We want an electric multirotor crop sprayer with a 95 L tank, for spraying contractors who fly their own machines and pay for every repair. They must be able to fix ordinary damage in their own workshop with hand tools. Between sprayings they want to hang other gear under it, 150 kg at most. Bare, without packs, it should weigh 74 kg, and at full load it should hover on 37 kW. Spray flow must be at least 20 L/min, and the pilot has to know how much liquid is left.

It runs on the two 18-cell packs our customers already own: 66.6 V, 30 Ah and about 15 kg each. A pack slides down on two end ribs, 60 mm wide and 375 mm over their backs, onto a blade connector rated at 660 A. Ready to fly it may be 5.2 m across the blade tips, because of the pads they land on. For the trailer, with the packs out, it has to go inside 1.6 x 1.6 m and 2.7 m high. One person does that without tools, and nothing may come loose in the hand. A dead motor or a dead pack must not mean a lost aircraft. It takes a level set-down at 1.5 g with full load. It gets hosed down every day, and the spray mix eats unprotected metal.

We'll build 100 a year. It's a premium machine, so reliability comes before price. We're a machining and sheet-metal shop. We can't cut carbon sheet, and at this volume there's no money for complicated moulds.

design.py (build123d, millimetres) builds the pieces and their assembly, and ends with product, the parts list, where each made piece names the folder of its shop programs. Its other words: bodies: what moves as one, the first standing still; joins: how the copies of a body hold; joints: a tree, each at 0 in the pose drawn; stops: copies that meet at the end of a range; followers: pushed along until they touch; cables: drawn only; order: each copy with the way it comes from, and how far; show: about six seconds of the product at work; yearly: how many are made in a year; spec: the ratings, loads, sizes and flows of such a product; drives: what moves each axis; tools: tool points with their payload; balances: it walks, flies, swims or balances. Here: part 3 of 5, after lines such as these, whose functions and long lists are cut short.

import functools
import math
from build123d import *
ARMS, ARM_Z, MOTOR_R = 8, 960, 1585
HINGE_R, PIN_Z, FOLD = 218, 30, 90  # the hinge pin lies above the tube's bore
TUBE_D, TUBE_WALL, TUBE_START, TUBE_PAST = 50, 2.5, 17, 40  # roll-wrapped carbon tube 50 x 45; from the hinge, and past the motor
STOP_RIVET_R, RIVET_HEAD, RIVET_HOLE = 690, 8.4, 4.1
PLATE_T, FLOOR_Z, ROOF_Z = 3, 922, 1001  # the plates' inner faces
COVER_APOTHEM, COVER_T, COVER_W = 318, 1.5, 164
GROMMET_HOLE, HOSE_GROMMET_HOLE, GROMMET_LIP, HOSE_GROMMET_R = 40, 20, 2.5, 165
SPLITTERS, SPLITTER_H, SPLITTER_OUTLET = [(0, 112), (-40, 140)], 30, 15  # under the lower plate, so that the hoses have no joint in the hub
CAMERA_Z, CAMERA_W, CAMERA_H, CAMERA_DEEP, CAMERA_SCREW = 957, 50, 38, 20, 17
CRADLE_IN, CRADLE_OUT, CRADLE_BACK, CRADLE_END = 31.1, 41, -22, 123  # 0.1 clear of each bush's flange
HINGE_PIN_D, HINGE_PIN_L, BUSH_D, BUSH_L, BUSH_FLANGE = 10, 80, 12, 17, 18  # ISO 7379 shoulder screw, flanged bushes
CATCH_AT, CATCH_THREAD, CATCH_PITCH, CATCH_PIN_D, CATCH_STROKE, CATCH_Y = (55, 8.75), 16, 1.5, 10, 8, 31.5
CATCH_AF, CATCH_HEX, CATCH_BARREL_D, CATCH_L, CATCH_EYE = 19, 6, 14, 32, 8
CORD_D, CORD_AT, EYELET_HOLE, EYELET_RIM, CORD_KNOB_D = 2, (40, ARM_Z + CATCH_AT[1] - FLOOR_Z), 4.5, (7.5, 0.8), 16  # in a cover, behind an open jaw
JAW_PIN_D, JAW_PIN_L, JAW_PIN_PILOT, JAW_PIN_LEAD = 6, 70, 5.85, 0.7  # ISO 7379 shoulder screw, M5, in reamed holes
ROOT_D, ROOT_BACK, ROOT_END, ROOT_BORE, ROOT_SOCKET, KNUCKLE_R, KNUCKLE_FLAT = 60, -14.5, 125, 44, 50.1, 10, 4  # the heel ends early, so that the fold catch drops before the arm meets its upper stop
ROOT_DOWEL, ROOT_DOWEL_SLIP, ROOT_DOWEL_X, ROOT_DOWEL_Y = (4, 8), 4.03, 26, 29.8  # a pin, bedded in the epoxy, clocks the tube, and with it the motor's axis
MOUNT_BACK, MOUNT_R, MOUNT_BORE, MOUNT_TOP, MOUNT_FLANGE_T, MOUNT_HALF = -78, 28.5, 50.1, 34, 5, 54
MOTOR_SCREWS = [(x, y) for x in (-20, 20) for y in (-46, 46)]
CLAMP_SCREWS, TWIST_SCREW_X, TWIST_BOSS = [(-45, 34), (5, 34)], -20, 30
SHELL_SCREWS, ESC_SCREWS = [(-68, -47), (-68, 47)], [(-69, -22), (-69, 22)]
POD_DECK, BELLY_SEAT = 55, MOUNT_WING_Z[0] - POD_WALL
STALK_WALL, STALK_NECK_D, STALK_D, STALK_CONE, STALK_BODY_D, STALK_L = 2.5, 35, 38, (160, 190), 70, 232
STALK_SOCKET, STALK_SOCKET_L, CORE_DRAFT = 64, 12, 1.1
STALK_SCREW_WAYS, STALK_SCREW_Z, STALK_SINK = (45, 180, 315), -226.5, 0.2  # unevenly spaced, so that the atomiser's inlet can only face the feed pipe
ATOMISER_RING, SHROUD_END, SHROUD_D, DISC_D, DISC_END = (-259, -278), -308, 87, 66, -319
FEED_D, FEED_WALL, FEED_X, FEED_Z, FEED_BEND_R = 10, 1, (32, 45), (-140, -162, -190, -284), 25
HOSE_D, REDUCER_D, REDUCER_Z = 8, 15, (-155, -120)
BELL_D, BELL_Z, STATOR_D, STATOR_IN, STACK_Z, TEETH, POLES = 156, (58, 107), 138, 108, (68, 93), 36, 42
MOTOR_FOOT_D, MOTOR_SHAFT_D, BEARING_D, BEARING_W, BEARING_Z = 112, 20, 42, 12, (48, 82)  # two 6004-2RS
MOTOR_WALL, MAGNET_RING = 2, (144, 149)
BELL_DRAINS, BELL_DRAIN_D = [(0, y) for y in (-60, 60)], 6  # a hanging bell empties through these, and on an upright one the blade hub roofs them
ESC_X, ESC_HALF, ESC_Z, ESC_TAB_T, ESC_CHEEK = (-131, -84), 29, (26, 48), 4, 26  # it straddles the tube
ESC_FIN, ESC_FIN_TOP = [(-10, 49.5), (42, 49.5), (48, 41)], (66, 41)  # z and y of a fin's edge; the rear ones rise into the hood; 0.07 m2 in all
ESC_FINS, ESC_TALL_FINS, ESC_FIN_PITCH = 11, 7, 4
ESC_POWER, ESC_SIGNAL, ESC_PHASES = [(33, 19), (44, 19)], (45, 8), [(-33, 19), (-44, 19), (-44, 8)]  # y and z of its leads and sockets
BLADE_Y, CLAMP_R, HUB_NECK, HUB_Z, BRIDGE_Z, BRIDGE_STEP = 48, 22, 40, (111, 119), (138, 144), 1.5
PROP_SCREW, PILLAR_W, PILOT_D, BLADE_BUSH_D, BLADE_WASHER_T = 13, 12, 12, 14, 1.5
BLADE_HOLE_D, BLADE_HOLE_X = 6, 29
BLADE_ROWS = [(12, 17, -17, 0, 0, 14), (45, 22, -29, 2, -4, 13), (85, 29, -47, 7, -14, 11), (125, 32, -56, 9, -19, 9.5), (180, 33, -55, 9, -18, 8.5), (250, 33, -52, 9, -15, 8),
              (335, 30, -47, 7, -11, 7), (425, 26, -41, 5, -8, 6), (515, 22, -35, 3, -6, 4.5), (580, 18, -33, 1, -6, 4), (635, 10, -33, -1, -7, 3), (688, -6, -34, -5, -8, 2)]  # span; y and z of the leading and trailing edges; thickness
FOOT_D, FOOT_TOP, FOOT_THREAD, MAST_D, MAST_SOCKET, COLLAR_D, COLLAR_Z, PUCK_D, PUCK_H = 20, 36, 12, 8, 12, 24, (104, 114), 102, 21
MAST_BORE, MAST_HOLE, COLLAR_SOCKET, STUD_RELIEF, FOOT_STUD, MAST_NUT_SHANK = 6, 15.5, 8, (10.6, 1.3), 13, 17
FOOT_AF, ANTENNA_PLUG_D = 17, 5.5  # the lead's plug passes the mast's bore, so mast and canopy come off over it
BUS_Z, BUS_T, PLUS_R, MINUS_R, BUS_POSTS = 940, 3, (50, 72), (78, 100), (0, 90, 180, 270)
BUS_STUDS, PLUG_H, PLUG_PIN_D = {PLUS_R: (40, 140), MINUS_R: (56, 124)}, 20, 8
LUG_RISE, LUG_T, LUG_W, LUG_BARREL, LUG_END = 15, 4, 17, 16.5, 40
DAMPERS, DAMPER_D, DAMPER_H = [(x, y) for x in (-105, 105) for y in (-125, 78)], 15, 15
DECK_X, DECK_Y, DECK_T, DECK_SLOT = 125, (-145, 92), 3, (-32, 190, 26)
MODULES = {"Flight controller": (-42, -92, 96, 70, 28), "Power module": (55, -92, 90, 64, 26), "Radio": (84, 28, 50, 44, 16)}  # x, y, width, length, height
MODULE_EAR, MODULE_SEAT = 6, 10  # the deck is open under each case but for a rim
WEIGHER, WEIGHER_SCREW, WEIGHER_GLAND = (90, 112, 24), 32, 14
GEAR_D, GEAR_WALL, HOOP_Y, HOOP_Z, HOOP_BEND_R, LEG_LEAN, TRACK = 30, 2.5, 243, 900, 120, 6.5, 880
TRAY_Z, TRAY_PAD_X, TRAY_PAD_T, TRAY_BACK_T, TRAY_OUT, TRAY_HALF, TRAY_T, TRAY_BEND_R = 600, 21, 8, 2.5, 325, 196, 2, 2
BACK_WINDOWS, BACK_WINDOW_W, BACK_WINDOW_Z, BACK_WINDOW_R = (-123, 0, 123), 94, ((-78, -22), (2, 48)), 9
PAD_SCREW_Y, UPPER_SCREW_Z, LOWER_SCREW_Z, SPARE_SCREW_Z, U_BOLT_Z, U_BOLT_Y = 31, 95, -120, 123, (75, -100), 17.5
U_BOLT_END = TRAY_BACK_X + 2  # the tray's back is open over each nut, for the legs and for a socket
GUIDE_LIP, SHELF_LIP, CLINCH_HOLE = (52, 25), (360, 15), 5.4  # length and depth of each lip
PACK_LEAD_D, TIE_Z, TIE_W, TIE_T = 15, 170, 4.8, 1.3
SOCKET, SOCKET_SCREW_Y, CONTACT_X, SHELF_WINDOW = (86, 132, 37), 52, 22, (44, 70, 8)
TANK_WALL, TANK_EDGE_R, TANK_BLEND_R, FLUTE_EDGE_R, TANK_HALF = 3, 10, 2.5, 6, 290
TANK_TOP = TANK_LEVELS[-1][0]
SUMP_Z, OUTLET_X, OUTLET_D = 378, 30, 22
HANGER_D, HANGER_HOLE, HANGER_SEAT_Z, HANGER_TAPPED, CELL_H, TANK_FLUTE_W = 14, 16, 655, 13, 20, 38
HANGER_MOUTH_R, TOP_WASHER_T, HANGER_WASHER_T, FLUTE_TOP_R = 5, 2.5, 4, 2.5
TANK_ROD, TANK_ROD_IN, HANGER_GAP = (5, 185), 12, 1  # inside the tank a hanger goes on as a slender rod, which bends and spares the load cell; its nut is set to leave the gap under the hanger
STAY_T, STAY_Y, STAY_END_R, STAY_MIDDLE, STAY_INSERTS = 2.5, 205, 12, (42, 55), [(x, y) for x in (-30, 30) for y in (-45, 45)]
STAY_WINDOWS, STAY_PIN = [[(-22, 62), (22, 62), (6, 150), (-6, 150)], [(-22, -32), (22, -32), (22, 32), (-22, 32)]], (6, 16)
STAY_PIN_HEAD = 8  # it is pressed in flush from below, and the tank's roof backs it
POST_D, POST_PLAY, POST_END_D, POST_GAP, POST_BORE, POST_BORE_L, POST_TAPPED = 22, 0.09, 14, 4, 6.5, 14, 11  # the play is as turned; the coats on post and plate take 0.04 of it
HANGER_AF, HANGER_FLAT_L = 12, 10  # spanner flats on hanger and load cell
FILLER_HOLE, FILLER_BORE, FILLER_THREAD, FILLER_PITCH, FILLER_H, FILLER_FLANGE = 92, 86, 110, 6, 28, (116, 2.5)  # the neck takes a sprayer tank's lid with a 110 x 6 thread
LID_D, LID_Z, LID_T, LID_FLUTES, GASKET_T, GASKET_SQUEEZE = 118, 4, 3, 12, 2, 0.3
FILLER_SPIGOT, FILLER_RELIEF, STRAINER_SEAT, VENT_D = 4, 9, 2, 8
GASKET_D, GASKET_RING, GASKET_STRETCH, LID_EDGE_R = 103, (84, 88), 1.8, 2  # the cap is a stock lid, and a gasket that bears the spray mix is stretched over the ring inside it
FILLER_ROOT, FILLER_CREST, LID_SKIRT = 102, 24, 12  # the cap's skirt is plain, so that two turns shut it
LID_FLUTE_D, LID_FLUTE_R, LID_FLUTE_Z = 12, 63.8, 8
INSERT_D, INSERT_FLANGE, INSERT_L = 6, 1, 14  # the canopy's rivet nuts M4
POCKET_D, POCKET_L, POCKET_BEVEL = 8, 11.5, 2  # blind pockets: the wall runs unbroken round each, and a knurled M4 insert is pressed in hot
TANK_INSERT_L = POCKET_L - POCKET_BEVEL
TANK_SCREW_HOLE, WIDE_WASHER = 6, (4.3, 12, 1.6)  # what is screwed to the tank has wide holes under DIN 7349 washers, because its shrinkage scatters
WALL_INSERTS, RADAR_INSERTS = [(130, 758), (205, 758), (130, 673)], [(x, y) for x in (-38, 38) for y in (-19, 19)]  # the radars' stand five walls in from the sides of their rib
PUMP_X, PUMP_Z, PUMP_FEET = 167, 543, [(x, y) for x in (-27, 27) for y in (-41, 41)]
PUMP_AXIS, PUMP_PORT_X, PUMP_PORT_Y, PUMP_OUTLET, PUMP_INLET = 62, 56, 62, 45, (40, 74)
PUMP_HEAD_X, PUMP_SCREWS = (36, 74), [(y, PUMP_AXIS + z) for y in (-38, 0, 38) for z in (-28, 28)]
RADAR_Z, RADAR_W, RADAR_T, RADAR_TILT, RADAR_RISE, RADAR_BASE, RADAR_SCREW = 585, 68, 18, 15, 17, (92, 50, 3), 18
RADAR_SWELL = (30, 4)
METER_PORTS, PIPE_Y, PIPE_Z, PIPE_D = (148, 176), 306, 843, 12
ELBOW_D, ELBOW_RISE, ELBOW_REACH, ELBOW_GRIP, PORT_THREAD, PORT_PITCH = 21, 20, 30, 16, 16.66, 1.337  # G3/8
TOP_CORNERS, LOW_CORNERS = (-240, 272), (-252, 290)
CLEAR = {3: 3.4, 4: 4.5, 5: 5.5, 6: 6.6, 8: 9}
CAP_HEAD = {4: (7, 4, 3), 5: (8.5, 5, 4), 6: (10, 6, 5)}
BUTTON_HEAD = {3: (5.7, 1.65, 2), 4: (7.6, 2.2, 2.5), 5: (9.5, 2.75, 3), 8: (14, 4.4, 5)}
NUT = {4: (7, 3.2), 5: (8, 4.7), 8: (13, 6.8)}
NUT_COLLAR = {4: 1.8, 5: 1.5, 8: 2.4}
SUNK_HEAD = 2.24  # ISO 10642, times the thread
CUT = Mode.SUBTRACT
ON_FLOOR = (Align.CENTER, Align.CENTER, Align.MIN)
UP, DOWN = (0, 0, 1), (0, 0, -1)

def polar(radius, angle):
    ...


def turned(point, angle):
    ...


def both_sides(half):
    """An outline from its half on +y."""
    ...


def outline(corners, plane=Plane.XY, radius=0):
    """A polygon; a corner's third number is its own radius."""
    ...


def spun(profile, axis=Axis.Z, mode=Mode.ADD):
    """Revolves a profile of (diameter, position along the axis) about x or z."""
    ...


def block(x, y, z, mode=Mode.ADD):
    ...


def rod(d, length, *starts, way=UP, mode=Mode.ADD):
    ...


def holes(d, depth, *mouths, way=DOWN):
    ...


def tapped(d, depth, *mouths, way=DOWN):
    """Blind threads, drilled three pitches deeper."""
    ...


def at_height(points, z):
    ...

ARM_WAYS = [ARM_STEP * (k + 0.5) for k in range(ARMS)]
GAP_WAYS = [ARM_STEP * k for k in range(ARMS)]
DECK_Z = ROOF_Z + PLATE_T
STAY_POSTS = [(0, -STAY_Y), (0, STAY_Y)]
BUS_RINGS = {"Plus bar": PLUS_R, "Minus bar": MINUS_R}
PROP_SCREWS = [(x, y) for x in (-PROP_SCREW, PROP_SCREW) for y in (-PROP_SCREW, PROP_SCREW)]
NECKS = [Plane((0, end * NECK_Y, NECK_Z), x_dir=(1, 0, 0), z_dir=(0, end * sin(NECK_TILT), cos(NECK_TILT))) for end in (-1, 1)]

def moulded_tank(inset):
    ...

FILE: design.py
def make_tank():
    with BuildPart() as tank:
        add(moulded_tank(0))
        add(moulded_tank(TANK_WALL), mode=CUT)
        with Locations(*NECKS):
            Cylinder(FILLER_HOLE / 2, 4 * TANK_WALL, mode=CUT)
        holes(OUTLET_D, 2 * TANK_WALL, (-OUTLET_X, 0, SUMP_Z), (OUTLET_X, 0, SUMP_Z), way=UP)
    return tank.part


def make_filler_neck():
    (flange_d, flange_t), root = FILLER_FLANGE, FILLER_ROOT
    with BuildPart() as neck:
        spun([(FILLER_BORE, -FILLER_SPIGOT), (FILLER_HOLE, -FILLER_SPIGOT), (FILLER_HOLE, 0), (flange_d, 0), (flange_d, flange_t), (root, flange_t), (root, flange_t + FILLER_RELIEF),
              (FILLER_THREAD, flange_t + FILLER_RELIEF), (FILLER_THREAD, FILLER_CREST), (root, FILLER_H), (FILLER_BORE, FILLER_H)])
        holes(FILLER_BORE + 2 * STRAINER_SEAT, STRAINER_SEAT, (0, 0, FILLER_H))
    return neck.part


LID_FLOOR = FILLER_H + GASKET_T - GASKET_SQUEEZE


def make_filler_cap():
    (inner, outer), under, top = GASKET_RING, LID_FLOOR - GASKET_T, LID_FLOOR + LID_T
    with BuildPart() as cap:
        rod(LID_D, top - LID_Z, (0, 0, LID_Z))
        fillet(cap.edges().group_by(Axis.Z)[-1], LID_EDGE_R)
        with Locations((0, 0, LID_FLUTE_Z)), PolarLocations(LID_FLUTE_R, LID_FLUTES):
            Cylinder(LID_FLUTE_D / 2, top, align=ON_FLOOR, mode=CUT)
        spun([(0, LID_Z), (FILLER_THREAD + 1.4, LID_Z), (FILLER_THREAD + 0.4, LID_SKIRT), (FILLER_THREAD, LID_SKIRT), (FILLER_THREAD, LID_FLOOR),
              (outer, LID_FLOOR), (outer, under), (inner + 1, under), (inner, LID_FLOOR), (0, LID_FLOOR)], mode=CUT)
        holes(VENT_D, LID_T, (0, 0, LID_FLOOR), way=UP)
    return cap.part


def make_cap_gasket():
    bore = GASKET_RING[1] - GASKET_STRETCH
    with BuildPart() as gasket:
        spun([(bore, 0), (GASKET_D, 0), (GASKET_D, GASKET_T), (bore, GASKET_T)])
    return gasket.part


OUTLET_BOSS = [(OUTLET_D, 8), (OUTLET_D, 0), (OUTLET_D + 6, 0), (OUTLET_D + 6, -2)]


def make_outlet_boss():
    with BuildPart() as boss:
        spun([(PORT_THREAD, OUTLET_BOSS[0][1]), *OUTLET_BOSS, (PORT_THREAD, OUTLET_BOSS[-1][1])])
    return boss.part


HANGER_TOP, HANGER_END = FLOOR_Z - PLATE_T - CELL_H, TANK_TOP + TOP_WASHER_T + HANGER_GAP


def spanner_flats(top):
    for side in (-1, 1):
        block((-HANGER_D, HANGER_D), (side * HANGER_AF / 2, side * HANGER_D), (top - HANGER_FLAT_L, top), CUT)


def make_hanger():
    with BuildPart() as hanger:
        rod(HANGER_D, HANGER_TOP - HANGER_END, (0, 0, HANGER_END))
        tapped(8, HANGER_TAPPED, (0, 0, HANGER_TOP))
        tapped(TANK_ROD[0], TANK_ROD_IN + 2, (0, 0, HANGER_END), way=UP)
        spanner_flats(HANGER_TOP)
    return hanger.part


def make_tank_stay():
    """Lies flat on the tank's roof."""
    (x, y), (taper, middle) = STAY_MIDDLE, STAY_WINDOWS
    with BuildPart() as stay:
        with BuildSketch():
            half = [(x, -y, 20), (x, y, 20), (STAY_END_R, STAY_Y + STAY_END_R, 8)]
            add(outline([*half, (-STAY_END_R, STAY_Y + STAY_END_R, 8), *((-u, -v, r) for u, v, r in half), (STAY_END_R, -STAY_Y - STAY_END_R, 8)]))
            for window in (middle, taper, [turned(corner, 180) for corner in taper]):
                add(outline(window, radius=5), mode=CUT)
            with Locations(*STAY_INSERTS):
                Circle(TANK_SCREW_HOLE / 2, mode=CUT)
        extrude(amount=STAY_T)
        with Locations(*[Plane(at, z_dir=DOWN) for at in at_height(STAY_POSTS, 0)]):
            CounterSinkHole(STAY_PIN[0] / 2, STAY_PIN_HEAD / 2, counter_sink_angle=90)
    return stay.part


POST_FOOT = TANK_TOP + STAY_T + POST_GAP
POST_OUTSIDE = [(POST_END_D, POST_FOOT), (POST_D - POST_PLAY, FLOOR_Z - 30), (POST_D - POST_PLAY, FLOOR_Z + 10), (POST_END_D, ROOF_Z)]  # thickest where it bears in the lower plate
POST_MOUTH = 2


def make_stay_post():
    with BuildPart() as post:
        spun([(0, POST_FOOT + POST_BORE_L), (POST_BORE, POST_FOOT + POST_BORE_L), (POST_BORE, POST_FOOT + POST_MOUTH), (POST_BORE + 2 * POST_MOUTH, POST_FOOT), *POST_OUTSIDE, (0, ROOF_Z)])
        tapped(5, POST_TAPPED, (0, 0, ROOF_Z))
    return post.part


RADAR_SEAT = Pos(0, 5, RADAR_RISE) * Rot(RADAR_TILT, 0, 0)  # in the bracket's frame, whose y points down; tipped up, it looks level in forward flight


def make_radar_bracket():
    width, height, thick = RADAR_BASE
    face = Plane(RADAR_SEAT)
    with BuildPart() as bracket:
        with BuildSketch():
            RectangleRounded(width, height, 5)
        extrude(amount=thick)
        seat = [tuple(face.from_local_coords((0, y, 0)))[1:] for y in (RADAR_W / 2 - 1, 3 - RADAR_W / 2)]
        extrude(outline([(-height / 2, thick), (height / 2, thick), *seat], Plane.YZ), RADAR_W / 2 - 3, both=True)
        with BuildSketch(face.offset(-thick)), Locations((0, -5)):
            RectangleRounded(RADAR_W - 12, height - 14, 3)
        extrude(amount=-2 * RADAR_RISE, mode=CUT)
        holes(CLEAR[3], thick, *[face.from_local_coords((x, 0, 0)) for x in (-RADAR_SCREW, RADAR_SCREW)], way=-face.z_dir)
        holes(TANK_SCREW_HOLE, thick, *at_height(RADAR_INSERTS, thick))
    return bracket.part


# ---------------------------------------------------------------- Bought units

TUBE_L = MOTOR_R + TUBE_PAST - HINGE_R - TUBE_START
TUBE_STOP_X, TUBE_TWIST_X = STOP_RIVET_R - HINGE_R, MOTOR_R - HINGE_R + TWIST_SCREW_X


def make_arm_tube():
    with BuildPart() as tube:
        spun([(TUBE_D - 2 * TUBE_WALL, TUBE_START), (TUBE_D, TUBE_START), (TUBE_D, TUBE_START + TUBE_L), (TUBE_D - 2 * TUBE_WALL, TUBE_START + TUBE_L)], Axis.X)
        holes(RIVET_HOLE, 5, (TUBE_STOP_X, -TUBE_D / 2, 0), way=(0, 1, 0))
        holes(4.2, 5, (TUBE_TWIST_X, -TUBE_D / 2, 0), way=(0, 1, 0))
        holes(ROOT_DOWEL[0] + 0.05, TUBE_D, (ROOT_DOWEL_X, -TUBE_D / 2, 0), way=(0, 1, 0))
    return tube.part


def ring(bore, outside, z0, z1):
    with BuildPart() as part:
        spun([(bore, z0), (outside, z0), (outside, z1), (bore, z1)])
    return part.part


def make_motor_base():
    """An open foot with four bosses, a deck, the stator's carrier and the bearings' tube, with ribs between these two."""
    low, high = BEARING_Z
    top, tube, (under, deck) = high + BEARING_W, BEARING_D + 5, (POD_DECK + 0.3, POD_DECK + 0.3 + MOTOR_WALL)
    foot, carrier = MOTOR_FOOT_D - 2 * MOTOR_WALL, STATOR_IN - 2 * MOTOR_WALL
    with BuildPart() as base:
        spun([(foot, MOUNT_TOP), (MOTOR_FOOT_D, MOUNT_TOP), (MOTOR_FOOT_D, under), (STATOR_D, under), (STATOR_D, deck), (STATOR_IN, deck),
              (STATOR_IN, STACK_Z[1]), (carrier, STACK_Z[1]), (carrier, deck), (tube, deck), (tube, top), (BEARING_D, top), (BEARING_D, high), (BEARING_D - 3, high),
              (BEARING_D - 3, low + BEARING_W), (BEARING_D, low + BEARING_W), (BEARING_D, low), (tube, low), (tube, under), (foot, under)])
        with Locations((0, 0, deck)), PolarLocations((tube + carrier) / 4, 6):
            Box((carrier - tube) / 2 + 1, MOTOR_WALL, 16, align=ON_FLOOR)
        rod(10.5, under - MOUNT_TOP, *at_height(MOTOR_SCREWS, MOUNT_TOP))
        holes(6, 14, *at_height(MOTOR_SCREWS, MOUNT_TOP), way=UP)
    return base.part


def stator_teeth():
    with BuildSketch(Plane.XY.offset(STACK_Z[0])) as teeth:
        Circle(STATOR_IN / 2 + 3)
        with PolarLocations((STATOR_D + STATOR_IN) / 4 - 0.1, TEETH):
            Rectangle((STATOR_D - STATOR_IN) / 2, 4)
        Circle(STATOR_IN / 2, mode=CUT)
    return teeth.sketch


def make_motor_stator():
    with BuildPart() as stator:
        extrude(stator_teeth(), STACK_Z[1] - STACK_Z[0])
    return stator.part


def make_motor_winding():
    with BuildPart() as winding:
        with Locations((0, 0, sum(STACK_Z) / 2)), PolarLocations((STATOR_D + STATOR_IN) / 4 + 1.5, TEETH):
            Box(10, 7.4, STACK_Z[1] - STACK_Z[0] + 5)
        add(ring(STATOR_IN + 10, STATOR_IN + 14, STACK_Z[0] - 4.5, STACK_Z[0] - 2))  # the phases' connecting ring
        extrude(stator_teeth(), STACK_Z[1] - STACK_Z[0], mode=CUT)
    return winding.part


def make_motor_bell():
    (z0, z1), groove = BELL_Z, BEARING_Z[0] - 1.2
    with BuildPart() as bell:
        spun([(0, groove - 3), (MOTOR_SHAFT_D, groove - 3), (MOTOR_SHAFT_D, groove), (MOTOR_SHAFT_D - 1, groove), (MOTOR_SHAFT_D - 1, BEARING_Z[0]), (MOTOR_SHAFT_D, BEARING_Z[0]),
              (MOTOR_SHAFT_D, BEARING_Z[1] + BEARING_W), (26, BEARING_Z[1] + BEARING_W), (26, 95), (46, 95), (50, z1 - 2.5), (BELL_D - 6, z1 - 2.5), (BELL_D - 3, z1 - 4),
              (BELL_D - 3, STACK_Z[1]), (MAGNET_RING[1], STACK_Z[1]), (MAGNET_RING[1], STACK_Z[1] - 5), (BELL_D - 3, STACK_Z[1] - 5), (BELL_D - 3, z0), (BELL_D - 2, z0), (BELL_D, z0 + 1),
              (BELL_D, z1 - 2), (BELL_D - 4, z1), (PILOT_D - 0.05, z1), (PILOT_D - 0.05, z1 + 5), (PILOT_D - 1, z1 + 6), (0, z1 + 6)])
        holes(6, 11, *at_height(PROP_SCREWS, z1))
        holes(BELL_DRAIN_D, z1 - STACK_Z[1], *at_height(BELL_DRAINS, z1))
    return bell.part


def make_motor_magnets():
    with BuildPart() as magnets:
        add(ring(*MAGNET_RING, *STACK_Z))
        with Locations((0, 0, sum(STACK_Z) / 2)), PolarLocations(STATOR_D / 2 + 1.8, POLES):
            Box(2.6, 8, STACK_Z[1] - STACK_Z[0])
    return magnets.part


def make_bearing_outer():
    return ring(27.2, BEARING_D, 0, BEARING_W)


def make_bearing_inner():
    return ring(MOTOR_SHAFT_D, 27, 0, BEARING_W)


def make_snap_ring():
    with BuildPart() as snap:
        add(ring(MOTOR_SHAFT_D - 1, 26, -1.2, 0))
        block((0, 20), (-1.5, 1.5), (-2, 1), CUT)
    return snap.part


def make_speed_controller():
    """A potted core over the tube; its fins run across the top and down both flanks, and its front wall takes the leads."""
    (back, front), (bottom, wide) = ESC_X, ESC_FIN[0]
    with BuildPart() as esc:
        block(ESC_X, (-ESC_HALF, ESC_HALF), (bottom, ESC_Z[1]))
        for k in range(ESC_FINS):
            edge = ESC_FIN + [ESC_FIN_TOP] * (k < ESC_TALL_FINS)
            extrude(outline([(y, z) for z, y in both_sides(edge)], Plane.YZ.offset(back + k * ESC_FIN_PITCH)), 1, dir=(1, 0, 0))
        block((front - 6, front), (-wide, wide), (0, ESC_Z[0]))
        block(ESC_X, (-ESC_CHEEK, ESC_CHEEK), (bottom, ESC_Z[0]), CUT)
        rod(9, 5, *[(front, y, z) for y, z in ESC_PHASES], way=(1, 0, 0))
        block((front, -61), (-ESC_HALF, ESC_HALF), (MOUNT_TOP, MOUNT_TOP + ESC_TAB_T))
        holes(CLEAR[4], ESC_TAB_T, *at_height(ESC_SCREWS, MOUNT_TOP + ESC_TAB_T))
    return esc.part


def blade(hand):
    """A folding blade along +x from its pivot; hand 1 turns anticlockwise seen from above."""
    root_t = BRIDGE_Z[0] - HUB_Z[1] - 2 * BLADE_WASHER_T
    foil = [(1, 0.04), (0.75, 0.36), (0.45, 0.6), (0.18, 0.56), (0.04, 0.28), (0, 0), (0.04, -0.2), (0.18, -0.36), (0.45, -0.36), (0.75, -0.2), (1, -0.04)]  # along the chord, across it
    with BuildPart() as part:
        for span, y0, y1, z0, z1, thick in BLADE_ROWS:
            with BuildSketch(Plane.YZ.offset(span)):
                with BuildLine():
                    points = [(hand * (y0 + (y1 - y0) * u), z0 + (z1 - z0) * u + thick * (v - 0.1)) for u, v in foil]
                    add(Edge.make_spline([Vector(p) for p in points], parameters=list(range(len(points)))))
                    Line(points[-1], points[0])
                make_face()
        loft()
        Cylinder(CLAMP_R - 1, root_t)
        Cylinder(BLADE_BUSH_D / 2 + 0.03, root_t, mode=CUT)
        holes(BLADE_HOLE_D, 2 * root_t, (BLADE_HOLE_X, 0, root_t))
    return part.part


def make_upper_blade():
    return blade(1)


def make_lower_blade():
    return blade(-1)


SPIGOT_D = STALK_SOCKET - 0.1


def make_atomiser_housing():
    with BuildPart() as housing:
        spun([(0, STALK_SOCKET_L - 1 - STALK_L), (SPIGOT_D, STALK_SOCKET_L - 1 - STALK_L), (SPIGOT_D, -STALK_L), (STALK_BODY_D - 2, -STALK_L), (STALK_BODY_D, -STALK_L - 1),
              (STALK_BODY_D - 2, ATOMISER_RING[0] + 1), (STALK_BODY_D - 4, ATOMISER_RING[0]), (50, ATOMISER_RING[0]), (50, -STALK_L - 8), (0, -STALK_L - 8)])
        for way in STALK_SCREW_WAYS:
            holes(3, 6, (*polar(SPIGOT_D / 2, way), STALK_SCREW_Z), way=(*polar(-1, way), 0))
        with Locations((0, 0, -STALK_L - 3)), PolarLocations(STALK_BODY_D / 2, 6):  # slots along the seam
            Box(6, 18, 2.5, mode=CUT)
    return housing.part


def make_atomiser_stator():
    with BuildPart() as stator:
        spun([(36, -STALK_L - 8), (50, -STALK_L - 8), (50, ATOMISER_RING[0]), (62, ATOMISER_RING[0]), (62, ATOMISER_RING[1]), (8.05, ATOMISER_RING[1]), (8.05, ATOMISER_RING[1] + 9), (36, ATOMISER_RING[1] + 9)])
    return stator.part


def make_atomiser_shroud():
    top, inlet = ATOMISER_RING[1], FEED_Z[-1] - 6
    with BuildPart() as shroud:
        spun([(12, top), (64, top), (66, top - 10), (SHROUD_D, SHROUD_END + 1), (SHROUD_D, SHROUD_END), (SHROUD_D - 8, SHROUD_END), (58, top - 12), (12, top - 12)])
        rod(14, 22, (FEED_X[1], 0, inlet - 5))
        rod(10, FEED_X[1] - 22, (22, 0, inlet), way=(1, 0, 0))
        holes(FEED_D - 0.1, 12, (FEED_X[1], 0, FEED_Z[-1]), way=UP)
        holes(6, 8, (FEED_X[1], 0, FEED_Z[-1]))
        holes(6, FEED_X[1] - 20, (20, 0, inlet), way=(1, 0, 0))
    return shroud.part


def make_spray_disc():
    with BuildPart() as disc:
        spun([(0, -STALK_L - 10), (34, -STALK_L - 10), (34, ATOMISER_RING[1] + 9.2), (8, ATOMISER_RING[1] + 9.2), (8, SHROUD_END - 2), (DISC_D, SHROUD_END - 2), (DISC_D, SHROUD_END - 5),
              (DISC_D - 14, DISC_END), (36, DISC_END), (34, DISC_END + 2), (16, DISC_END + 2), (14, DISC_END), (5, DISC_END), (5, DISC_END - 5), (0, DISC_END - 5)])
        with Locations((0, 0, SHROUD_END - 0.5)), PolarLocations(DISC_D / 2 - 10, 12):  # vanes fling the liquid off
            Box(18, 1.5, 3)
    return disc.part


def make_reducer():
    with BuildPart() as reducer:
        low, high = REDUCER_Z
        spun([(FEED_D - 0.1, low), (REDUCER_D, low), (REDUCER_D, FEED_Z[0] + 2), (REDUCER_D - 2, FEED_Z[0] + 4), (REDUCER_D - 2, high), (HOSE_D, high), (HOSE_D, high - 15),
              (6, high - 15), (6, FEED_Z[0]), (FEED_D - 0.1, FEED_Z[0])])
    return reducer.part


def make_antenna():
    top = COLLAR_Z[1]
    with BuildPart() as puck:
        rod(PUCK_D, PUCK_H, (0, 0, top))
        fillet(puck.edges().filter_by(GeomType.CIRCLE), PUCK_H / 2 - 1)
        add(ring(PUCK_D - 10, PUCK_D + 2, top + 7, top + PUCK_H - 7), mode=CUT)
        holes(FOOT_THREAD, 9, (0, 0, top), way=UP)
        holes(ANTENNA_PLUG_D, 6, (0, 0, top + 9), way=UP)
    return puck.part


def make_status_lens():
    with BuildPart() as lens:
        z0, z1 = COLLAR_Z[1] + 7, COLLAR_Z[1] + PUCK_H - 7
        spun([(PUCK_D - 10, z0), (PUCK_D - 1, z0), (PUCK_D, z0 + 2), (PUCK_D, z1 - 2), (PUCK_D - 1, z1), (PUCK_D - 10, z1)])
    return lens.part


def module(name):
    """A sealed avionics case with fins, two ears and keyed sockets on its +y side."""
    _, _, width, length, height = MODULES[name]
    with BuildPart() as case:
        Box(width, length, height - 5, align=ON_FLOOR)
        fillet(case.edges().filter_by(Axis.Z), 4)
        with Locations((0, 0, height - 5)), GridLocations(7, 0, width // 7 - 1, 1):
            Box(2, length - 10, 5, align=ON_FLOOR)
        Box(14, length + 4 * MODULE_EAR, 3, align=ON_FLOOR)
        holes(CLEAR[3], 3, *[(0, side * (length / 2 + MODULE_EAR), 3) for side in (-1, 1)])
        for x in module_ports(name):
            rod(9, 6, (x, length / 2, height / 2 - 2), way=(0, 1, 0))
    return case.part


def module_ports(name):
    reach = MODULES[name][2] // 2 - 7
    return [side * x for side in (-1, 1) for x in range(14, reach + 1, 12)]


def make_flight_controller():
    return module("Flight controller")


def make_power_module():
    return module("Power module")


def make_radio():
    return module("Radio")


def make_camera():
    with BuildPart() as camera:
        Box(CAMERA_W, CAMERA_H, CAMERA_DEEP, align=ON_FLOOR)
        fillet(camera.edges().group_by(Axis.Z)[-1], 3)
        rod(24, 4, (0, -4, CAMERA_DEEP))
        holes(15, 2, (0, -4, CAMERA_DEEP + 4))
        holes(3, 8, (-CAMERA_SCREW, 0, 0), (CAMERA_SCREW, 0, 0), way=UP)
    return camera.part


def make_camera_lens():
    with BuildPart() as lens:
        rod(15, 2, (0, -4, CAMERA_DEEP + 2))
        fillet(lens.edges().group_by(Axis.Z)[-1], 1.5)
    return lens.part


def make_weigher():
    with BuildPart() as box:
        Box(*WEIGHER, align=(Align.CENTER, Align.CENTER, Align.MAX))
        fillet(box.edges().filter_by(Axis.Z), 5)
        rod(WEIGHER_GLAND, 12, (0, 0, 0))
        holes(4, 10, (-WEIGHER_SCREW, 0, 0), (WEIGHER_SCREW, 0, 0))
    return box.part


def make_load_cell():
    with BuildPart() as cell:
        rod(HANGER_D, CELL_H, (0, 0, 0), way=DOWN)
        rod(8, 10, (0, 0, -CELL_H), way=DOWN)
        holes(8, 10, (0, 0, 0))
        spanner_flats(HANGER_FLAT_L - CELL_H)
    return cell.part


def make_power_plug():
    """A keyed two-pole socket, soldered across both bars, with an arm's plug in it."""
    poles = [sum(r) / 2 for r in BUS_RINGS.values()]
    with BuildPart() as plug:
        block((poles[0] - 7, poles[1] + 7), (-7, 7), (0, PLUG_H))
        chamfer(plug.edges().filter_by(Axis.Z).group_by(Axis.X)[0], 4)
        rod(PLUG_PIN_D, BUS_T + 2, *[(x, 0, 0) for x in poles], way=DOWN)
    return plug.part

def make_cable_lug():
    with BuildPart() as lug:
        extrude(outline([(-8, 0), (11, 0), (20, LUG_RISE - 7), (20, LUG_RISE), (10, LUG_T), (-8, LUG_T)], Plane.XZ), LUG_W / 2, both=True)
        rod(LUG_BARREL, LUG_END - 18, (18, 0, LUG_RISE), way=(1, 0, 0))
        holes(12, 18, (LUG_END, 0, LUG_RISE), way=(-1, 0, 0))
        holes(CLEAR[8], LUG_T, (0, 0, LUG_T))
    return lug.part


def make_bus_insulator():
    with BuildPart() as insulator:
        rod(14, BUS_Z - FLOOR_Z, (0, 0, 0))
        holes(4, 7, (0, 0, BUS_Z - FLOOR_Z))
        holes(4, 7, (0, 0, 0), way=UP)
    return insulator.part


def make_damper():
    with BuildPart() as damper:
        rod(DAMPER_D, DAMPER_H, (0, 0, 0))
        rod(4, DAMPER_H + 20, (0, 0, -10))
    return damper.part


def make_grommet(hole):
    bore, outside = 0.8 * hole, 1.15 * hole
    with BuildPart() as grommet:
        spun([(bore, -GROMMET_LIP), (outside, -GROMMET_LIP), (outside, 0), (hole, 0), (hole, PLATE_T), (outside, PLATE_T), (outside, PLATE_T + GROMMET_LIP), (bore, PLATE_T + GROMMET_LIP)])
    return grommet.part


def make_splitter():
    """A tee that hangs on one screw: a 12 mm hose from below, two 8 mm hoses to the arms."""
    with BuildPart() as tee:
        rod(20, SPLITTER_H, (0, 0, 0), way=DOWN)
        rod(14, 40, (-20, 0, -SPLITTER_OUTLET), way=(1, 0, 0))
        holes(PIPE_D, ELBOW_GRIP, (0, 0, -SPLITTER_H), way=UP)
        holes(HOSE_D, 40, (-20, 0, -SPLITTER_OUTLET), way=(1, 0, 0))
        holes(5, 8.5, (0, 0, 0))
    return tee.part


CATCH_TIP = math.sqrt((ROOT_D / 2) ** 2 - (CATCH_AT[1] - CATCH_PIN_D / 2) ** 2)  # with the arm down, the pin rides on the root
CATCH_THREAD_L, CATCH_PIN_L = CRADLE_OUT - CATCH_Y, CATCH_STROKE + CATCH_L + 0.3  # the hexagon seats on the cradle's wall


def make_catch_body():
    with BuildPart() as body:
        rod(CATCH_THREAD, CATCH_THREAD_L, (0, 0, 0))
        with BuildSketch(Plane.XY.offset(CATCH_THREAD_L)):
            RegularPolygon(CATCH_AF / 2, 6, major_radius=False)
        extrude(amount=CATCH_HEX)
        rod(CATCH_BARREL_D, CATCH_L, (0, 0, 0))
        holes(CATCH_PIN_D + 0.05, CATCH_L, (0, 0, 0), way=UP)
    return body.part


def make_catch_pin():
    """Its head has an eye for the cord."""
    with BuildPart() as pin:
        spun([(0, 0), (CATCH_PIN_D - 1, 0), (CATCH_PIN_D, 0.5), (CATCH_PIN_D, CATCH_PIN_L), (CATCH_BARREL_D, CATCH_PIN_L), (CATCH_BARREL_D, CATCH_PIN_L + 1.5),
              (CATCH_PIN_D - 2, CATCH_PIN_L + CATCH_EYE), (0, CATCH_PIN_L + CATCH_EYE)])
        holes(CORD_D + 1, CATCH_BARREL_D, (0, -CATCH_BARREL_D / 2, CATCH_PIN_L + CATCH_EYE / 2), way=(0, 1, 0))
    return pin.part


def make_eyelet():
    """Without the rim that setting rolls behind the sheet"""
    rim, high = EYELET_RIM
    with BuildPart() as eyelet:
        spun([(EYELET_HOLE - 0.6, -3), (EYELET_HOLE, -3), (EYELET_HOLE, 0), (rim, 0), (rim - 1, high), (EYELET_HOLE + 0.4, high), (EYELET_HOLE - 0.6, 0)])
    return eyelet.part


def make_cord_knob():
    """A spool, which two fingers get behind. Its foot seats on the wall and covers the eyelet, and the cord's knot lies in its hollow."""
    size, neck, hollow, (rim, high) = CORD_KNOB_D, CORD_KNOB_D / 2, 3 * CORD_D, EYELET_RIM
    with BuildPart() as knob:
        spun([(CORD_D + 0.5, high), (rim + 0.1, high), (rim + 0.1, 0), (size, 0), (size, 1.5), (neck, size / 4), (neck, size / 2), (size, size - 3), (size, size - 1), (size - 2, size),
              (hollow, size), (hollow, size / 2 + 1), (CORD_D + 0.5, size / 2 + 1)])
    return knob.part


def contact_roots(mode):
    """What the socket is moulded round"""
    for y in (-28, 28):
        rod(6, 6, (CONTACT_X, y, SOCKET[2]), way=DOWN, mode=mode)
        rod(9, 2, (CONTACT_X, y, SOCKET[2] - 6), way=DOWN, mode=mode)


def make_pack_socket():
    length, width, height = SOCKET
    with BuildPart() as socket:
        Box(length, width, height, align=ON_FLOOR)
        block((-6, 6), (-width, width), (height - 3, height), CUT)
        block((-18, 18), (-30, 30), (-8, 0))
        holes(5, 10, (0, -SOCKET_SCREW_Y, 0), (0, SOCKET_SCREW_Y, 0), way=UP)
        contact_roots(CUT)
    return socket.part


def make_pack_contacts():
    with BuildPart() as contacts:
        block((CONTACT_X - 8, CONTACT_X + 8), (-48, 48), (SOCKET[2], SOCKET[2] + 3))
        contact_roots(Mode.ADD)
        rod(3, 6, *[(CONTACT_X + x, y, SOCKET[2] + 3) for x in (-4, 4) for y in (-45, 45)])  # at each end an enable pin and a CAN pin: they make last and break first
        with Locations((CONTACT_X, 0, SOCKET[2] + 3)), GridLocations(0, 7, 1, 12):
            Box(15, 3, 11, align=ON_FLOOR)
    return contacts.part


def make_edge_trim():
    """Round the window of the tray's back that a pack's leads go through."""
    z0, z1 = BACK_WINDOW_Z[1]
    with BuildPart() as trim:
        for grow, low, high, mode in ((4, -1.5, TRAY_BACK_T + 1.5, Mode.ADD), (4, 0, TRAY_BACK_T, CUT), (0, 0, TRAY_BACK_T, Mode.ADD), (-1.5, -1.5, TRAY_BACK_T + 1.5, CUT)):
            with BuildSketch(Plane((0, (z0 + z1) / 2, low))):
                RectangleRounded(BACK_WINDOW_W + 2 * grow, z1 - z0 + 2 * grow, BACK_WINDOW_R + grow)
            extrude(amount=high - low, mode=mode)
    return trim.part


PACK_LEAD_Y = [GEAR_D / 2 + (PACK_LEAD_D + 0.2) * (k + 0.5) for k in (0, 1)]  # from the leg's axis


def make_cable_tie():
    """Drawn tight round a leg at the origin and the two leads that lie beside it toward -y."""
    far, leg, lead = PACK_LEAD_Y[1], GEAR_D / 2, PACK_LEAD_D / 2 + 0.1
    lean = math.degrees(math.asin((leg - lead) / far))
    with BuildPart() as tie:
        block((-leg - 5.6, -leg), (-4, 4), (-4, 4))
        for grow, half, mode in ((TIE_T, TIE_W / 2, Mode.ADD), (0, 4, CUT)):
            (x0, y0), (x1, y1) = polar(leg + grow, -lean), polar(lead + grow, -lean)
            with BuildSketch():
                with BuildLine():
                    ThreePointArc((x0, y0), (0, leg + grow), (-x0, y0))
                    Line((-x0, y0), (-x1, y1 - far))
                    ThreePointArc((-x1, y1 - far), (0, -far - lead - grow), (x1, y1 - far))
                    Line((x1, y1 - far), (x0, y0))
                make_face()
            extrude(amount=half, both=True, mode=mode)
    return tie.part


def make_cam_lever():
    with BuildPart() as lever:
        rod(5, 16, (0, 0, 0), way=DOWN)
        rod(10, 9, (0, 0, 0))
        extrude(outline([(-4, 8), (9, 8), (14, 24, 6), (8, 32, 6), (-2, 32, 4), (-4, 24)], Plane.YZ), 8, both=True)
    return lever.part


def make_u_bolt():
    reach = U_BOLT_END
    with BuildPart() as bolt:
        with BuildLine() as path:
            Line((-U_BOLT_Y, 0, reach), (-U_BOLT_Y, 0, 0))
            ThreePointArc((-U_BOLT_Y, 0, 0), (0, 0, -U_BOLT_Y), (U_BOLT_Y, 0, 0))
            Line((U_BOLT_Y, 0, 0), (U_BOLT_Y, 0, reach))
        with BuildSketch(Plane((-U_BOLT_Y, 0, reach))):
            Circle(2.5)
        sweep(path=path.wire())
    return bolt.part


def make_u_bolt_saddle():
    with BuildPart() as saddle:
        block((-23, 23), (-5, 5), (9, TRAY_PAD_X))
        holes(GEAR_D, 10, (0, -5, 0), way=(0, 1, 0))
        holes(CLEAR[5], TRAY_PAD_X, (-U_BOLT_Y, 0, TRAY_PAD_X), (U_BOLT_Y, 0, TRAY_PAD_X))
    return saddle.part


def make_rivet_nut():
    """Without the bulge that setting raises behind the wall"""
    with BuildPart() as insert:
        spun([(4, INSERT_FLANGE), (8, INSERT_FLANGE), (8, 0), (INSERT_D, 0), (INSERT_D, -INSERT_L), (0, -INSERT_L), (0, 2 - INSERT_L), (4, 2 - INSERT_L)])
    return insert.part


def make_tank_insert():
    """Without its knurls and groove"""
    with BuildPart() as insert:
        rod(POCKET_D, TANK_INSERT_L, (0, 0, 0), way=DOWN)
        chamfer(insert.edges().group_by(Axis.Z)[0], 0.5)
        holes(4, TANK_INSERT_L, (0, 0, 0))
    return insert.part


def make_stay_pin():
    """Without the ribs and the groove that the sheet flows into"""
    d, length = STAY_PIN
    with BuildPart() as pin:
        spun([(0, 0), (STAY_PIN_HEAD, 0), (d, (STAY_PIN_HEAD - d) / 2), (d, length - 3), (d - 2, length), (0, length)])
    return pin.part


def make_blanking_plug():
    with BuildPart() as plug:
        spun([(0, -ELBOW_GRIP), (PIPE_D - 1, -ELBOW_GRIP), (PIPE_D, 0.5 - ELBOW_GRIP), (PIPE_D, 6), (PIPE_D + 3, 6), (PIPE_D + 3, 10), (0, 10)])
    return plug.part


def make_mast_nut():
    with BuildPart() as nut:
        spun([(FOOT_THREAD, 0), (MAST_NUT_SHANK, 0), (MAST_NUT_SHANK, -PLATE_T), (20.5, -PLATE_T), (20.5, -FOOT_STUD), (FOOT_THREAD, -FOOT_STUD)])
    return nut.part


def make_strainer():
    with BuildPart() as basket:
        spun([(0, -24), (70, -24), (FILLER_BORE - 2, FILLER_H - 2), (FILLER_BORE + 3.5, FILLER_H - 2), (FILLER_BORE + 3.5, FILLER_H - 0.6), (FILLER_BORE - 4, FILLER_H - 0.6), (68, -23), (0, -23)])
        with Locations((0, 0, -24)), PolarLocations(20, 6):  # the mesh
            Cylinder(8, 4, mode=CUT)
    return basket.part


def make_breather():
    """A duckbill that lets air in as the tank drains."""
    with BuildPart() as valve:
        spun([(4, 1), (VENT_D + 4, 1), (VENT_D + 4, 0), (VENT_D, 0), (VENT_D, -LID_T), (VENT_D + 1.4, -LID_T), (VENT_D - 1, -LID_T - 3), (2.5, -LID_T - 10), (1, -LID_T - 10), (4, -LID_T - 3)])
    return valve.part


def make_pump():
    """On its foot, head toward +x, outlet down along +y. The inlet has a socket at each end: one takes the hose, the other a plug."""
    back, front = PUMP_HEAD_X
    with BuildPart() as pump:
        extrude(outline(both_sides([(35, 49), (-35, 49)]), radius=6), 4, dir=UP)
        block((-28, 28), (-20, 20), (4, PUMP_AXIS))
        rod(62, 116, (-80, 0, PUMP_AXIS), way=(1, 0, 0))
        rod(12, 12, (-60, -28, PUMP_AXIS), way=(0, -1, 0))  # the lead's socket
        extrude(outline([(y, PUMP_AXIS + z) for y, z in both_sides([(40, 30), (-40, 30)])], Plane.YZ.offset(back), 8), front - back, dir=(1, 0, 0))
        rod(42, 4, (front, -19, PUMP_AXIS), (front, 19, PUMP_AXIS), way=(1, 0, 0))  # the two valve chambers
        rod(13, front - back, *[(back, *at) for at in PUMP_SCREWS], way=(1, 0, 0))
        holes(4, 12, *[(front, *at) for at in PUMP_SCREWS], way=(-1, 0, 0))
        rod(24, PUMP_PORT_Y, (PUMP_PORT_X, 0, PUMP_OUTLET), way=(0, 1, 0))
        holes(PORT_THREAD, 12, (PUMP_PORT_X, PUMP_PORT_Y, PUMP_OUTLET), way=(0, -1, 0))
        rod(22, front - back + 10, (back - 5, *PUMP_INLET), way=(1, 0, 0))
        holes(PIPE_D, ELBOW_GRIP, (back - 5, *PUMP_INLET), way=(1, 0, 0))
        holes(PIPE_D, ELBOW_GRIP, (front + 5, *PUMP_INLET), way=(-1, 0, 0))
        holes(9, front - back, (back, *PUMP_INLET), way=(1, 0, 0))
        holes(TANK_SCREW_HOLE, 4, *at_height(PUMP_FEET, 4))
    return pump.part


METER_BACK, METER_T, METER_Z = TANK_HALF, 30, (662, 800)


def make_flow_meter():
    seat = PIPE_Z - ELBOW_RISE
    with BuildPart() as meter:
        extrude(outline([(120, METER_Z[0]), (215, METER_Z[0]), (215, METER_Z[1]), (120, METER_Z[1])], Plane.XZ.offset(-METER_BACK), 8), METER_T, dir=(0, 1, 0))
        rod(24, seat - METER_Z[0] + 14, *[(x, PIPE_Y, METER_Z[0] - 14) for x in METER_PORTS])
        rod(10, 8, (130, PIPE_Y, METER_Z[1]))  # the lead's socket
        for x in METER_PORTS:
            holes(PORT_THREAD, 12, (x, PIPE_Y, seat))
            holes(9, seat - METER_Z[0], (x, PIPE_Y, seat))
            holes(PIPE_D, ELBOW_GRIP, (x, PIPE_Y, METER_Z[0] - 14), way=UP)
        holes(TANK_SCREW_HOLE, METER_T, *[(x, METER_BACK, z) for x, z in WALL_INSERTS], way=(0, 1, 0))
        holes(14, METER_T, *[(x, METER_BACK + 4, z) for x, z in WALL_INSERTS], way=(0, 1, 0))
    return meter.part


def elbow(threaded):
    """A push-in elbow with its corner at the origin: a tube goes in along +x, and a tube or a thread leaves along -z."""
    with BuildPart() as part:
        Sphere(ELBOW_D / 2 - 0.5, rotation=(30, 20, 10))
        for way, reach in (((1, 0, 0), ELBOW_REACH), (DOWN, ELBOW_RISE if threaded else ELBOW_REACH)):
            rod(ELBOW_D - 2, reach, (0, 0, 0), way=way)
            rod(ELBOW_D + 1, 13, Vector(way) * (reach - 13), way=way)
        if threaded:
            rod(PORT_THREAD, 8, (0, 0, -ELBOW_RISE), way=DOWN)
        else:
            holes(PIPE_D, ELBOW_GRIP, (0, 0, -ELBOW_REACH), way=UP)
        holes(PIPE_D, ELBOW_GRIP, (ELBOW_REACH, 0, 0), way=(-1, 0, 0))
        holes(9, 40, (0, 0, 5))
        holes(8.6, 40, (0, 0, 0), way=(1, 0, 0))
    return part.part


def make_port_elbow():
    return elbow(True)


def make_union_elbow():
    return elbow(False)


def pipe(x0, x1):
    """A length of 12 x 9 tube between two elbows whose corners lie at x0 and x1."""
    return ring(9, PIPE_D, 0, abs(x1 - x0) - 2 * (ELBOW_REACH - ELBOW_GRIP))


def make_left_top_pipe():
    return pipe(METER_PORTS[0], TOP_CORNERS[0])


def make_right_top_pipe():
    return pipe(METER_PORTS[1], TOP_CORNERS[1])


def make_left_low_pipe():
    return pipe(PUMP_PORT_X - PUMP_X, LOW_CORNERS[0])


def make_right_low_pipe():
    return pipe(PUMP_PORT_X + PUMP_X, LOW_CORNERS[1])


def make_radar():
    with BuildPart() as radar:
        with BuildSketch():
            RectangleRounded(RADAR_W, RADAR_W, 7)
            with Locations((0, RADAR_W / 2 + RADAR_SWELL[1] - RADAR_SWELL[0])):  # the case swells round its gland
                Circle(RADAR_SWELL[0])
        extrude(amount=RADAR_T)
        chamfer(radar.edges().group_by(Axis.Z)[-1], 1.5)
        rod(11, 17, (0, RADAR_W / 2, RADAR_T / 2), way=(0, 1, 0))
        holes(3, 8, (-RADAR_SCREW, 0, 0), (RADAR_SCREW, 0, 0), way=UP)
    return radar.part


# ---------------------------------------------------------------- Standard parts

def key_socket(af, top, depth):
    with BuildSketch(Plane.XY.offset(top)) as socket:
        RegularPolygon(af / 2, 6, major_radius=False)
    extrude(socket.sketch, -depth, mode=CUT)


def shank(d, length):
    return [(0, -length), (0.8 * d, -length), (d, 0.1 * d - length)]


def make_cap_screw(d, length):
    head, height, key = CAP_HEAD[d]
    with BuildPart() as screw:
        spun([*shank(d, length), (d, 0), (head, 0), (head, 0.9 * height), (0.9 * head, height), (0, height)])
        key_socket(key, height, 0.55 * height)
    return screw.part


def make_button_screw(d, length):
    head, height, key = BUTTON_HEAD[d]
    with BuildPart() as screw:
        spun([*shank(d, length), (d, 0), (head, 0), (head, 0.15 * height), (0.82 * head, 0.62 * height), (0.48 * head, height), (0, height)])
        key_socket(key, height, 0.65 * height)
    return screw.part


def make_sunk_screw(d, length):
    with BuildPart() as screw:
        spun([*shank(d, length), (d, (d - SUNK_HEAD * d) / 2), (SUNK_HEAD * d, 0), (0, 0)])
        key_socket({3: 2, 6: 4, 8: 5}[d], 0, 0.4 * d)
    return screw.part


def make_tapping_screw():
    with BuildPart() as screw:
        spun([(0, -16), (0.7, -16), (3.5, -13.2), (3.5, 0), (6.6, 0), (6.6, 1.7), (4.5, 2.9), (0, 2.9)])
        with Locations((0, 0, 2.9)), PolarLocations(0, 2, angular_range=180):
            Box(3.6, 0.8, 3, mode=CUT)
    return screw.part


def make_shoulder_screw(d, length, thread, stud, head):
    head_d, head_h, key = head
    with BuildPart() as pin:
        spun([*shank(thread, length + stud), (thread, -length), (d - 0.3, -length), (d - 0.03, JAW_PIN_LEAD - length), (d - 0.03, 0), (head_d, 0), (head_d, head_h), (0, head_h)])
        key_socket(key, head_h, head_h / 2)
    return pin.part


def make_hinge_pin():
    return make_shoulder_screw(HINGE_PIN_D, HINGE_PIN_L, 8, 13, (16, 7, 5))


def make_jaw_pin():
    return make_shoulder_screw(JAW_PIN_D, JAW_PIN_L, 5, 9.5, (10, 4.5, 3))


def make_hinge_bush():
    with BuildPart() as bush:
        spun([(HINGE_PIN_D + 0.03, 1), (BUSH_FLANGE, 1), (BUSH_FLANGE, 0), (BUSH_D + 0.04, 0), (BUSH_D + 0.04, 1.8 - BUSH_L), (BUSH_D - 0.9, 1 - BUSH_L), (HINGE_PIN_D + 0.03, 1 - BUSH_L)])
    return bush.part


def make_nut(d, collar=0):
    af, height = NUT[d]
    with BuildPart() as part:
        with BuildSketch():
            RegularPolygon(af / 2, 6, major_radius=False)
        extrude(amount=height)
        if collar:
            rod(af - 0.8, collar, (0, 0, height))
        holes(d, 2 * d, (0, 0, 0), way=UP)
    return part.part


def make_lock_nut(d):
    return make_nut(d, NUT_COLLAR[d])


def make_clinch_nut():
    with BuildPart() as nut:
        spun([(4, -0.9), (CLINCH_HOLE, -0.9), (CLINCH_HOLE, 0), (7.9, 0), (7.9, 2), (4, 2)])
    return nut.part


def make_sleeve_nut():
    with BuildPart() as nut:
        spun([(0, -2.7), (5, -2.7), (5, -15), (6.4, -15), (7, -14.7), (7, 0), (14, 0), (14, 0.8), (12, 1.8), (0, 1.8)])
        key_socket(4, 1.8, 3.5)
    return nut.part


def make_dowel(d, length):
    """m6, from its outer end down."""
    with BuildPart() as dowel:
        rod(d + 0.008, length, (0, 0, 0), way=DOWN)
        chamfer(dowel.edges().filter_by(GeomType.CIRCLE), 0.3)
    return dowel.part


def make_set_screw():
    with BuildPart() as screw:
        spun([*shank(3, 3), (3, 0), (0, 0)])
        key_socket(1.5, 0, 1.2)
    return screw.part


def make_stop_rivet():
    """Without the bulge that setting raises inside the tube"""
    with BuildPart() as rivet:
        spun([(0, -6.5), (RIVET_HOLE, -6.5), (RIVET_HOLE, 0), (RIVET_HEAD, 0), (RIVET_HEAD, 0.6), (5.4, 1.4), (2.4, 1.7), (2.4, 0.5), (0, 0.5)])
    return rivet.part


def make_o_ring(bore, cord):
    with BuildPart() as o_ring:
        Torus((bore + cord) / 2, cord / 2)
    return o_ring.part


def make_threaded_rod(d, length):
    with BuildPart() as part:
        rod(d, length, (0, 0, 0), way=DOWN)
    return part.part


def make_clinch_stud(d, length):
    with BuildPart() as stud:
        spun([(0, 0), (d, 0), (d, length - 0.6), (d - 1.2, length), (0, length)])
    return stud.part


# ---------------------------------------------------------------- Where each copy sits, and how it gets there

PLACES, BODIES = {}, {"frame": []}
ORDER, JOINS, JOINTS, STOPS, FOLLOWERS, DRIVES, CABLES = [], [], [], [], [], [], []
FLIP = Rot(180, 0, 0)
X, Y, BACK_X, BACK_Y = (1, 0, 0), (0, 1, 0), (-1, 0, 0), (0, -1, 0)


def point(place, at=(0, 0, 0)):
    return [round(v, 3) for v in (place * Pos(*at)).position]


def heading(place, way):
    return [round(v, 6) for v in (place * Pos(*way)).position - place.position]


def facing(at, way):
    return Plane(at, z_dir=way).location


def spread(place, points, z, turn=Location()):
    return [place * Pos(*p, z) * turn for p in points]


def note(piece, place, body="frame"):
    """Enters one more copy of a piece, and gives its name."""
    PLACES.setdefault(piece, []).append(place)
    name = f"{piece}-{len(PLACES[piece])}"
    BODIES.setdefault(body, []).append(name)
    return name


def put(steps, piece, places, body="frame", way=UP, travel=60):
    """Enters copies, and the steps that bring them in from way, in their own frame."""
    names, by_way = [], {}
    for place in places if isinstance(places, list) else [places]:
        names.append(note(piece, place, body))
        by_way.setdefault(tuple(heading(place, way)), []).append(names[-1])
    steps += [{"put": copies, "from": list(way), "travel": travel} for way, copies in by_way.items()]
    return names if isinstance(places, list) else names[0]


def put_unit(steps, parts, way, travel):
    """The parts of one bought unit go in together."""
    names = [note(*part) for part in parts]
    steps.append({"put": names, "from": way, "travel": travel})
    return names


def put_group(steps, name, aside, **way):
    steps += [{"group": name, "steps": aside}, {"put": ["@" + name], **way}]


def hinge(name, on, moves, place, axis, **more):
    JOINTS.append({"name": name, "type": "hinge", "on": on, "moves": moves, "at": point(place), "axis": heading(place, axis), **more})


def cable(d, finish, *stations):
    """Stations are (body, point) or (body, point, direction); without a direction the cable runs from the last point to the next."""
    through = []
    for k, (body, at, *way) in enumerate(stations):
        way = Vector(way[0]) if way else Vector(stations[min(k + 1, len(stations) - 1)][1]) - Vector(stations[max(k - 1, 0)][1])
        through.append([body, [round(v, 2) for v in at], [round(v, 3) for v in way.normalized()]])
    CABLES.append({"d": d, "finish": finish, "through": through})


def via(place, body, *points):
    """Stations in a local frame; a point's last three of six numbers are its direction."""
    return [(body, point(place, p[:3]), *([heading(place, p[3:])] if p[3:] else [])) for p in points]


HERE = Location()
ARM_FRAMES = [Rot(0, 0, way) * Pos(0, 0, ARM_Z) for way in ARM_WAYS]
UNDER_HUB, ON_HUB, ON_DECK = FLOOR_Z - PLATE_T, Pos(0, 0, DECK_Z), DECK_Z + DAMPER_H + DECK_T
CAMERA_AT = Pos(0, -COVER_APOTHEM - COVER_T, CAMERA_Z) * Rot(90, 0, 0)


BAYS = {way: Rot(0, 0, way + 90) * Pos(0, -COVER_APOTHEM, FLOOR_Z) * Rot(90, 0, 0) for way in GAP_WAYS}  # a cover's frame
LUG_SEATS = {ring: [Rot(0, 0, way) * Pos(sum(ring) / 2, 0, BUS_Z + BUS_T) for way in ways] for ring, ways in BUS_STUDS.items()}


def cord_eyelet(steps, sheet, bay):
    JOINS.append([put(steps, "Cord eyelet", bay * Pos(*CORD_AT, COVER_T), travel=20), sheet, "crimp"])


def clinch_studs(steps, bar, ring):
    JOINS.extend([stud, bar, "press"] for stud in put(steps, "Bus stud", [seat * Pos(0, 0, -BUS_T) for seat in LUG_SEATS[ring]], way=DOWN, travel=30))
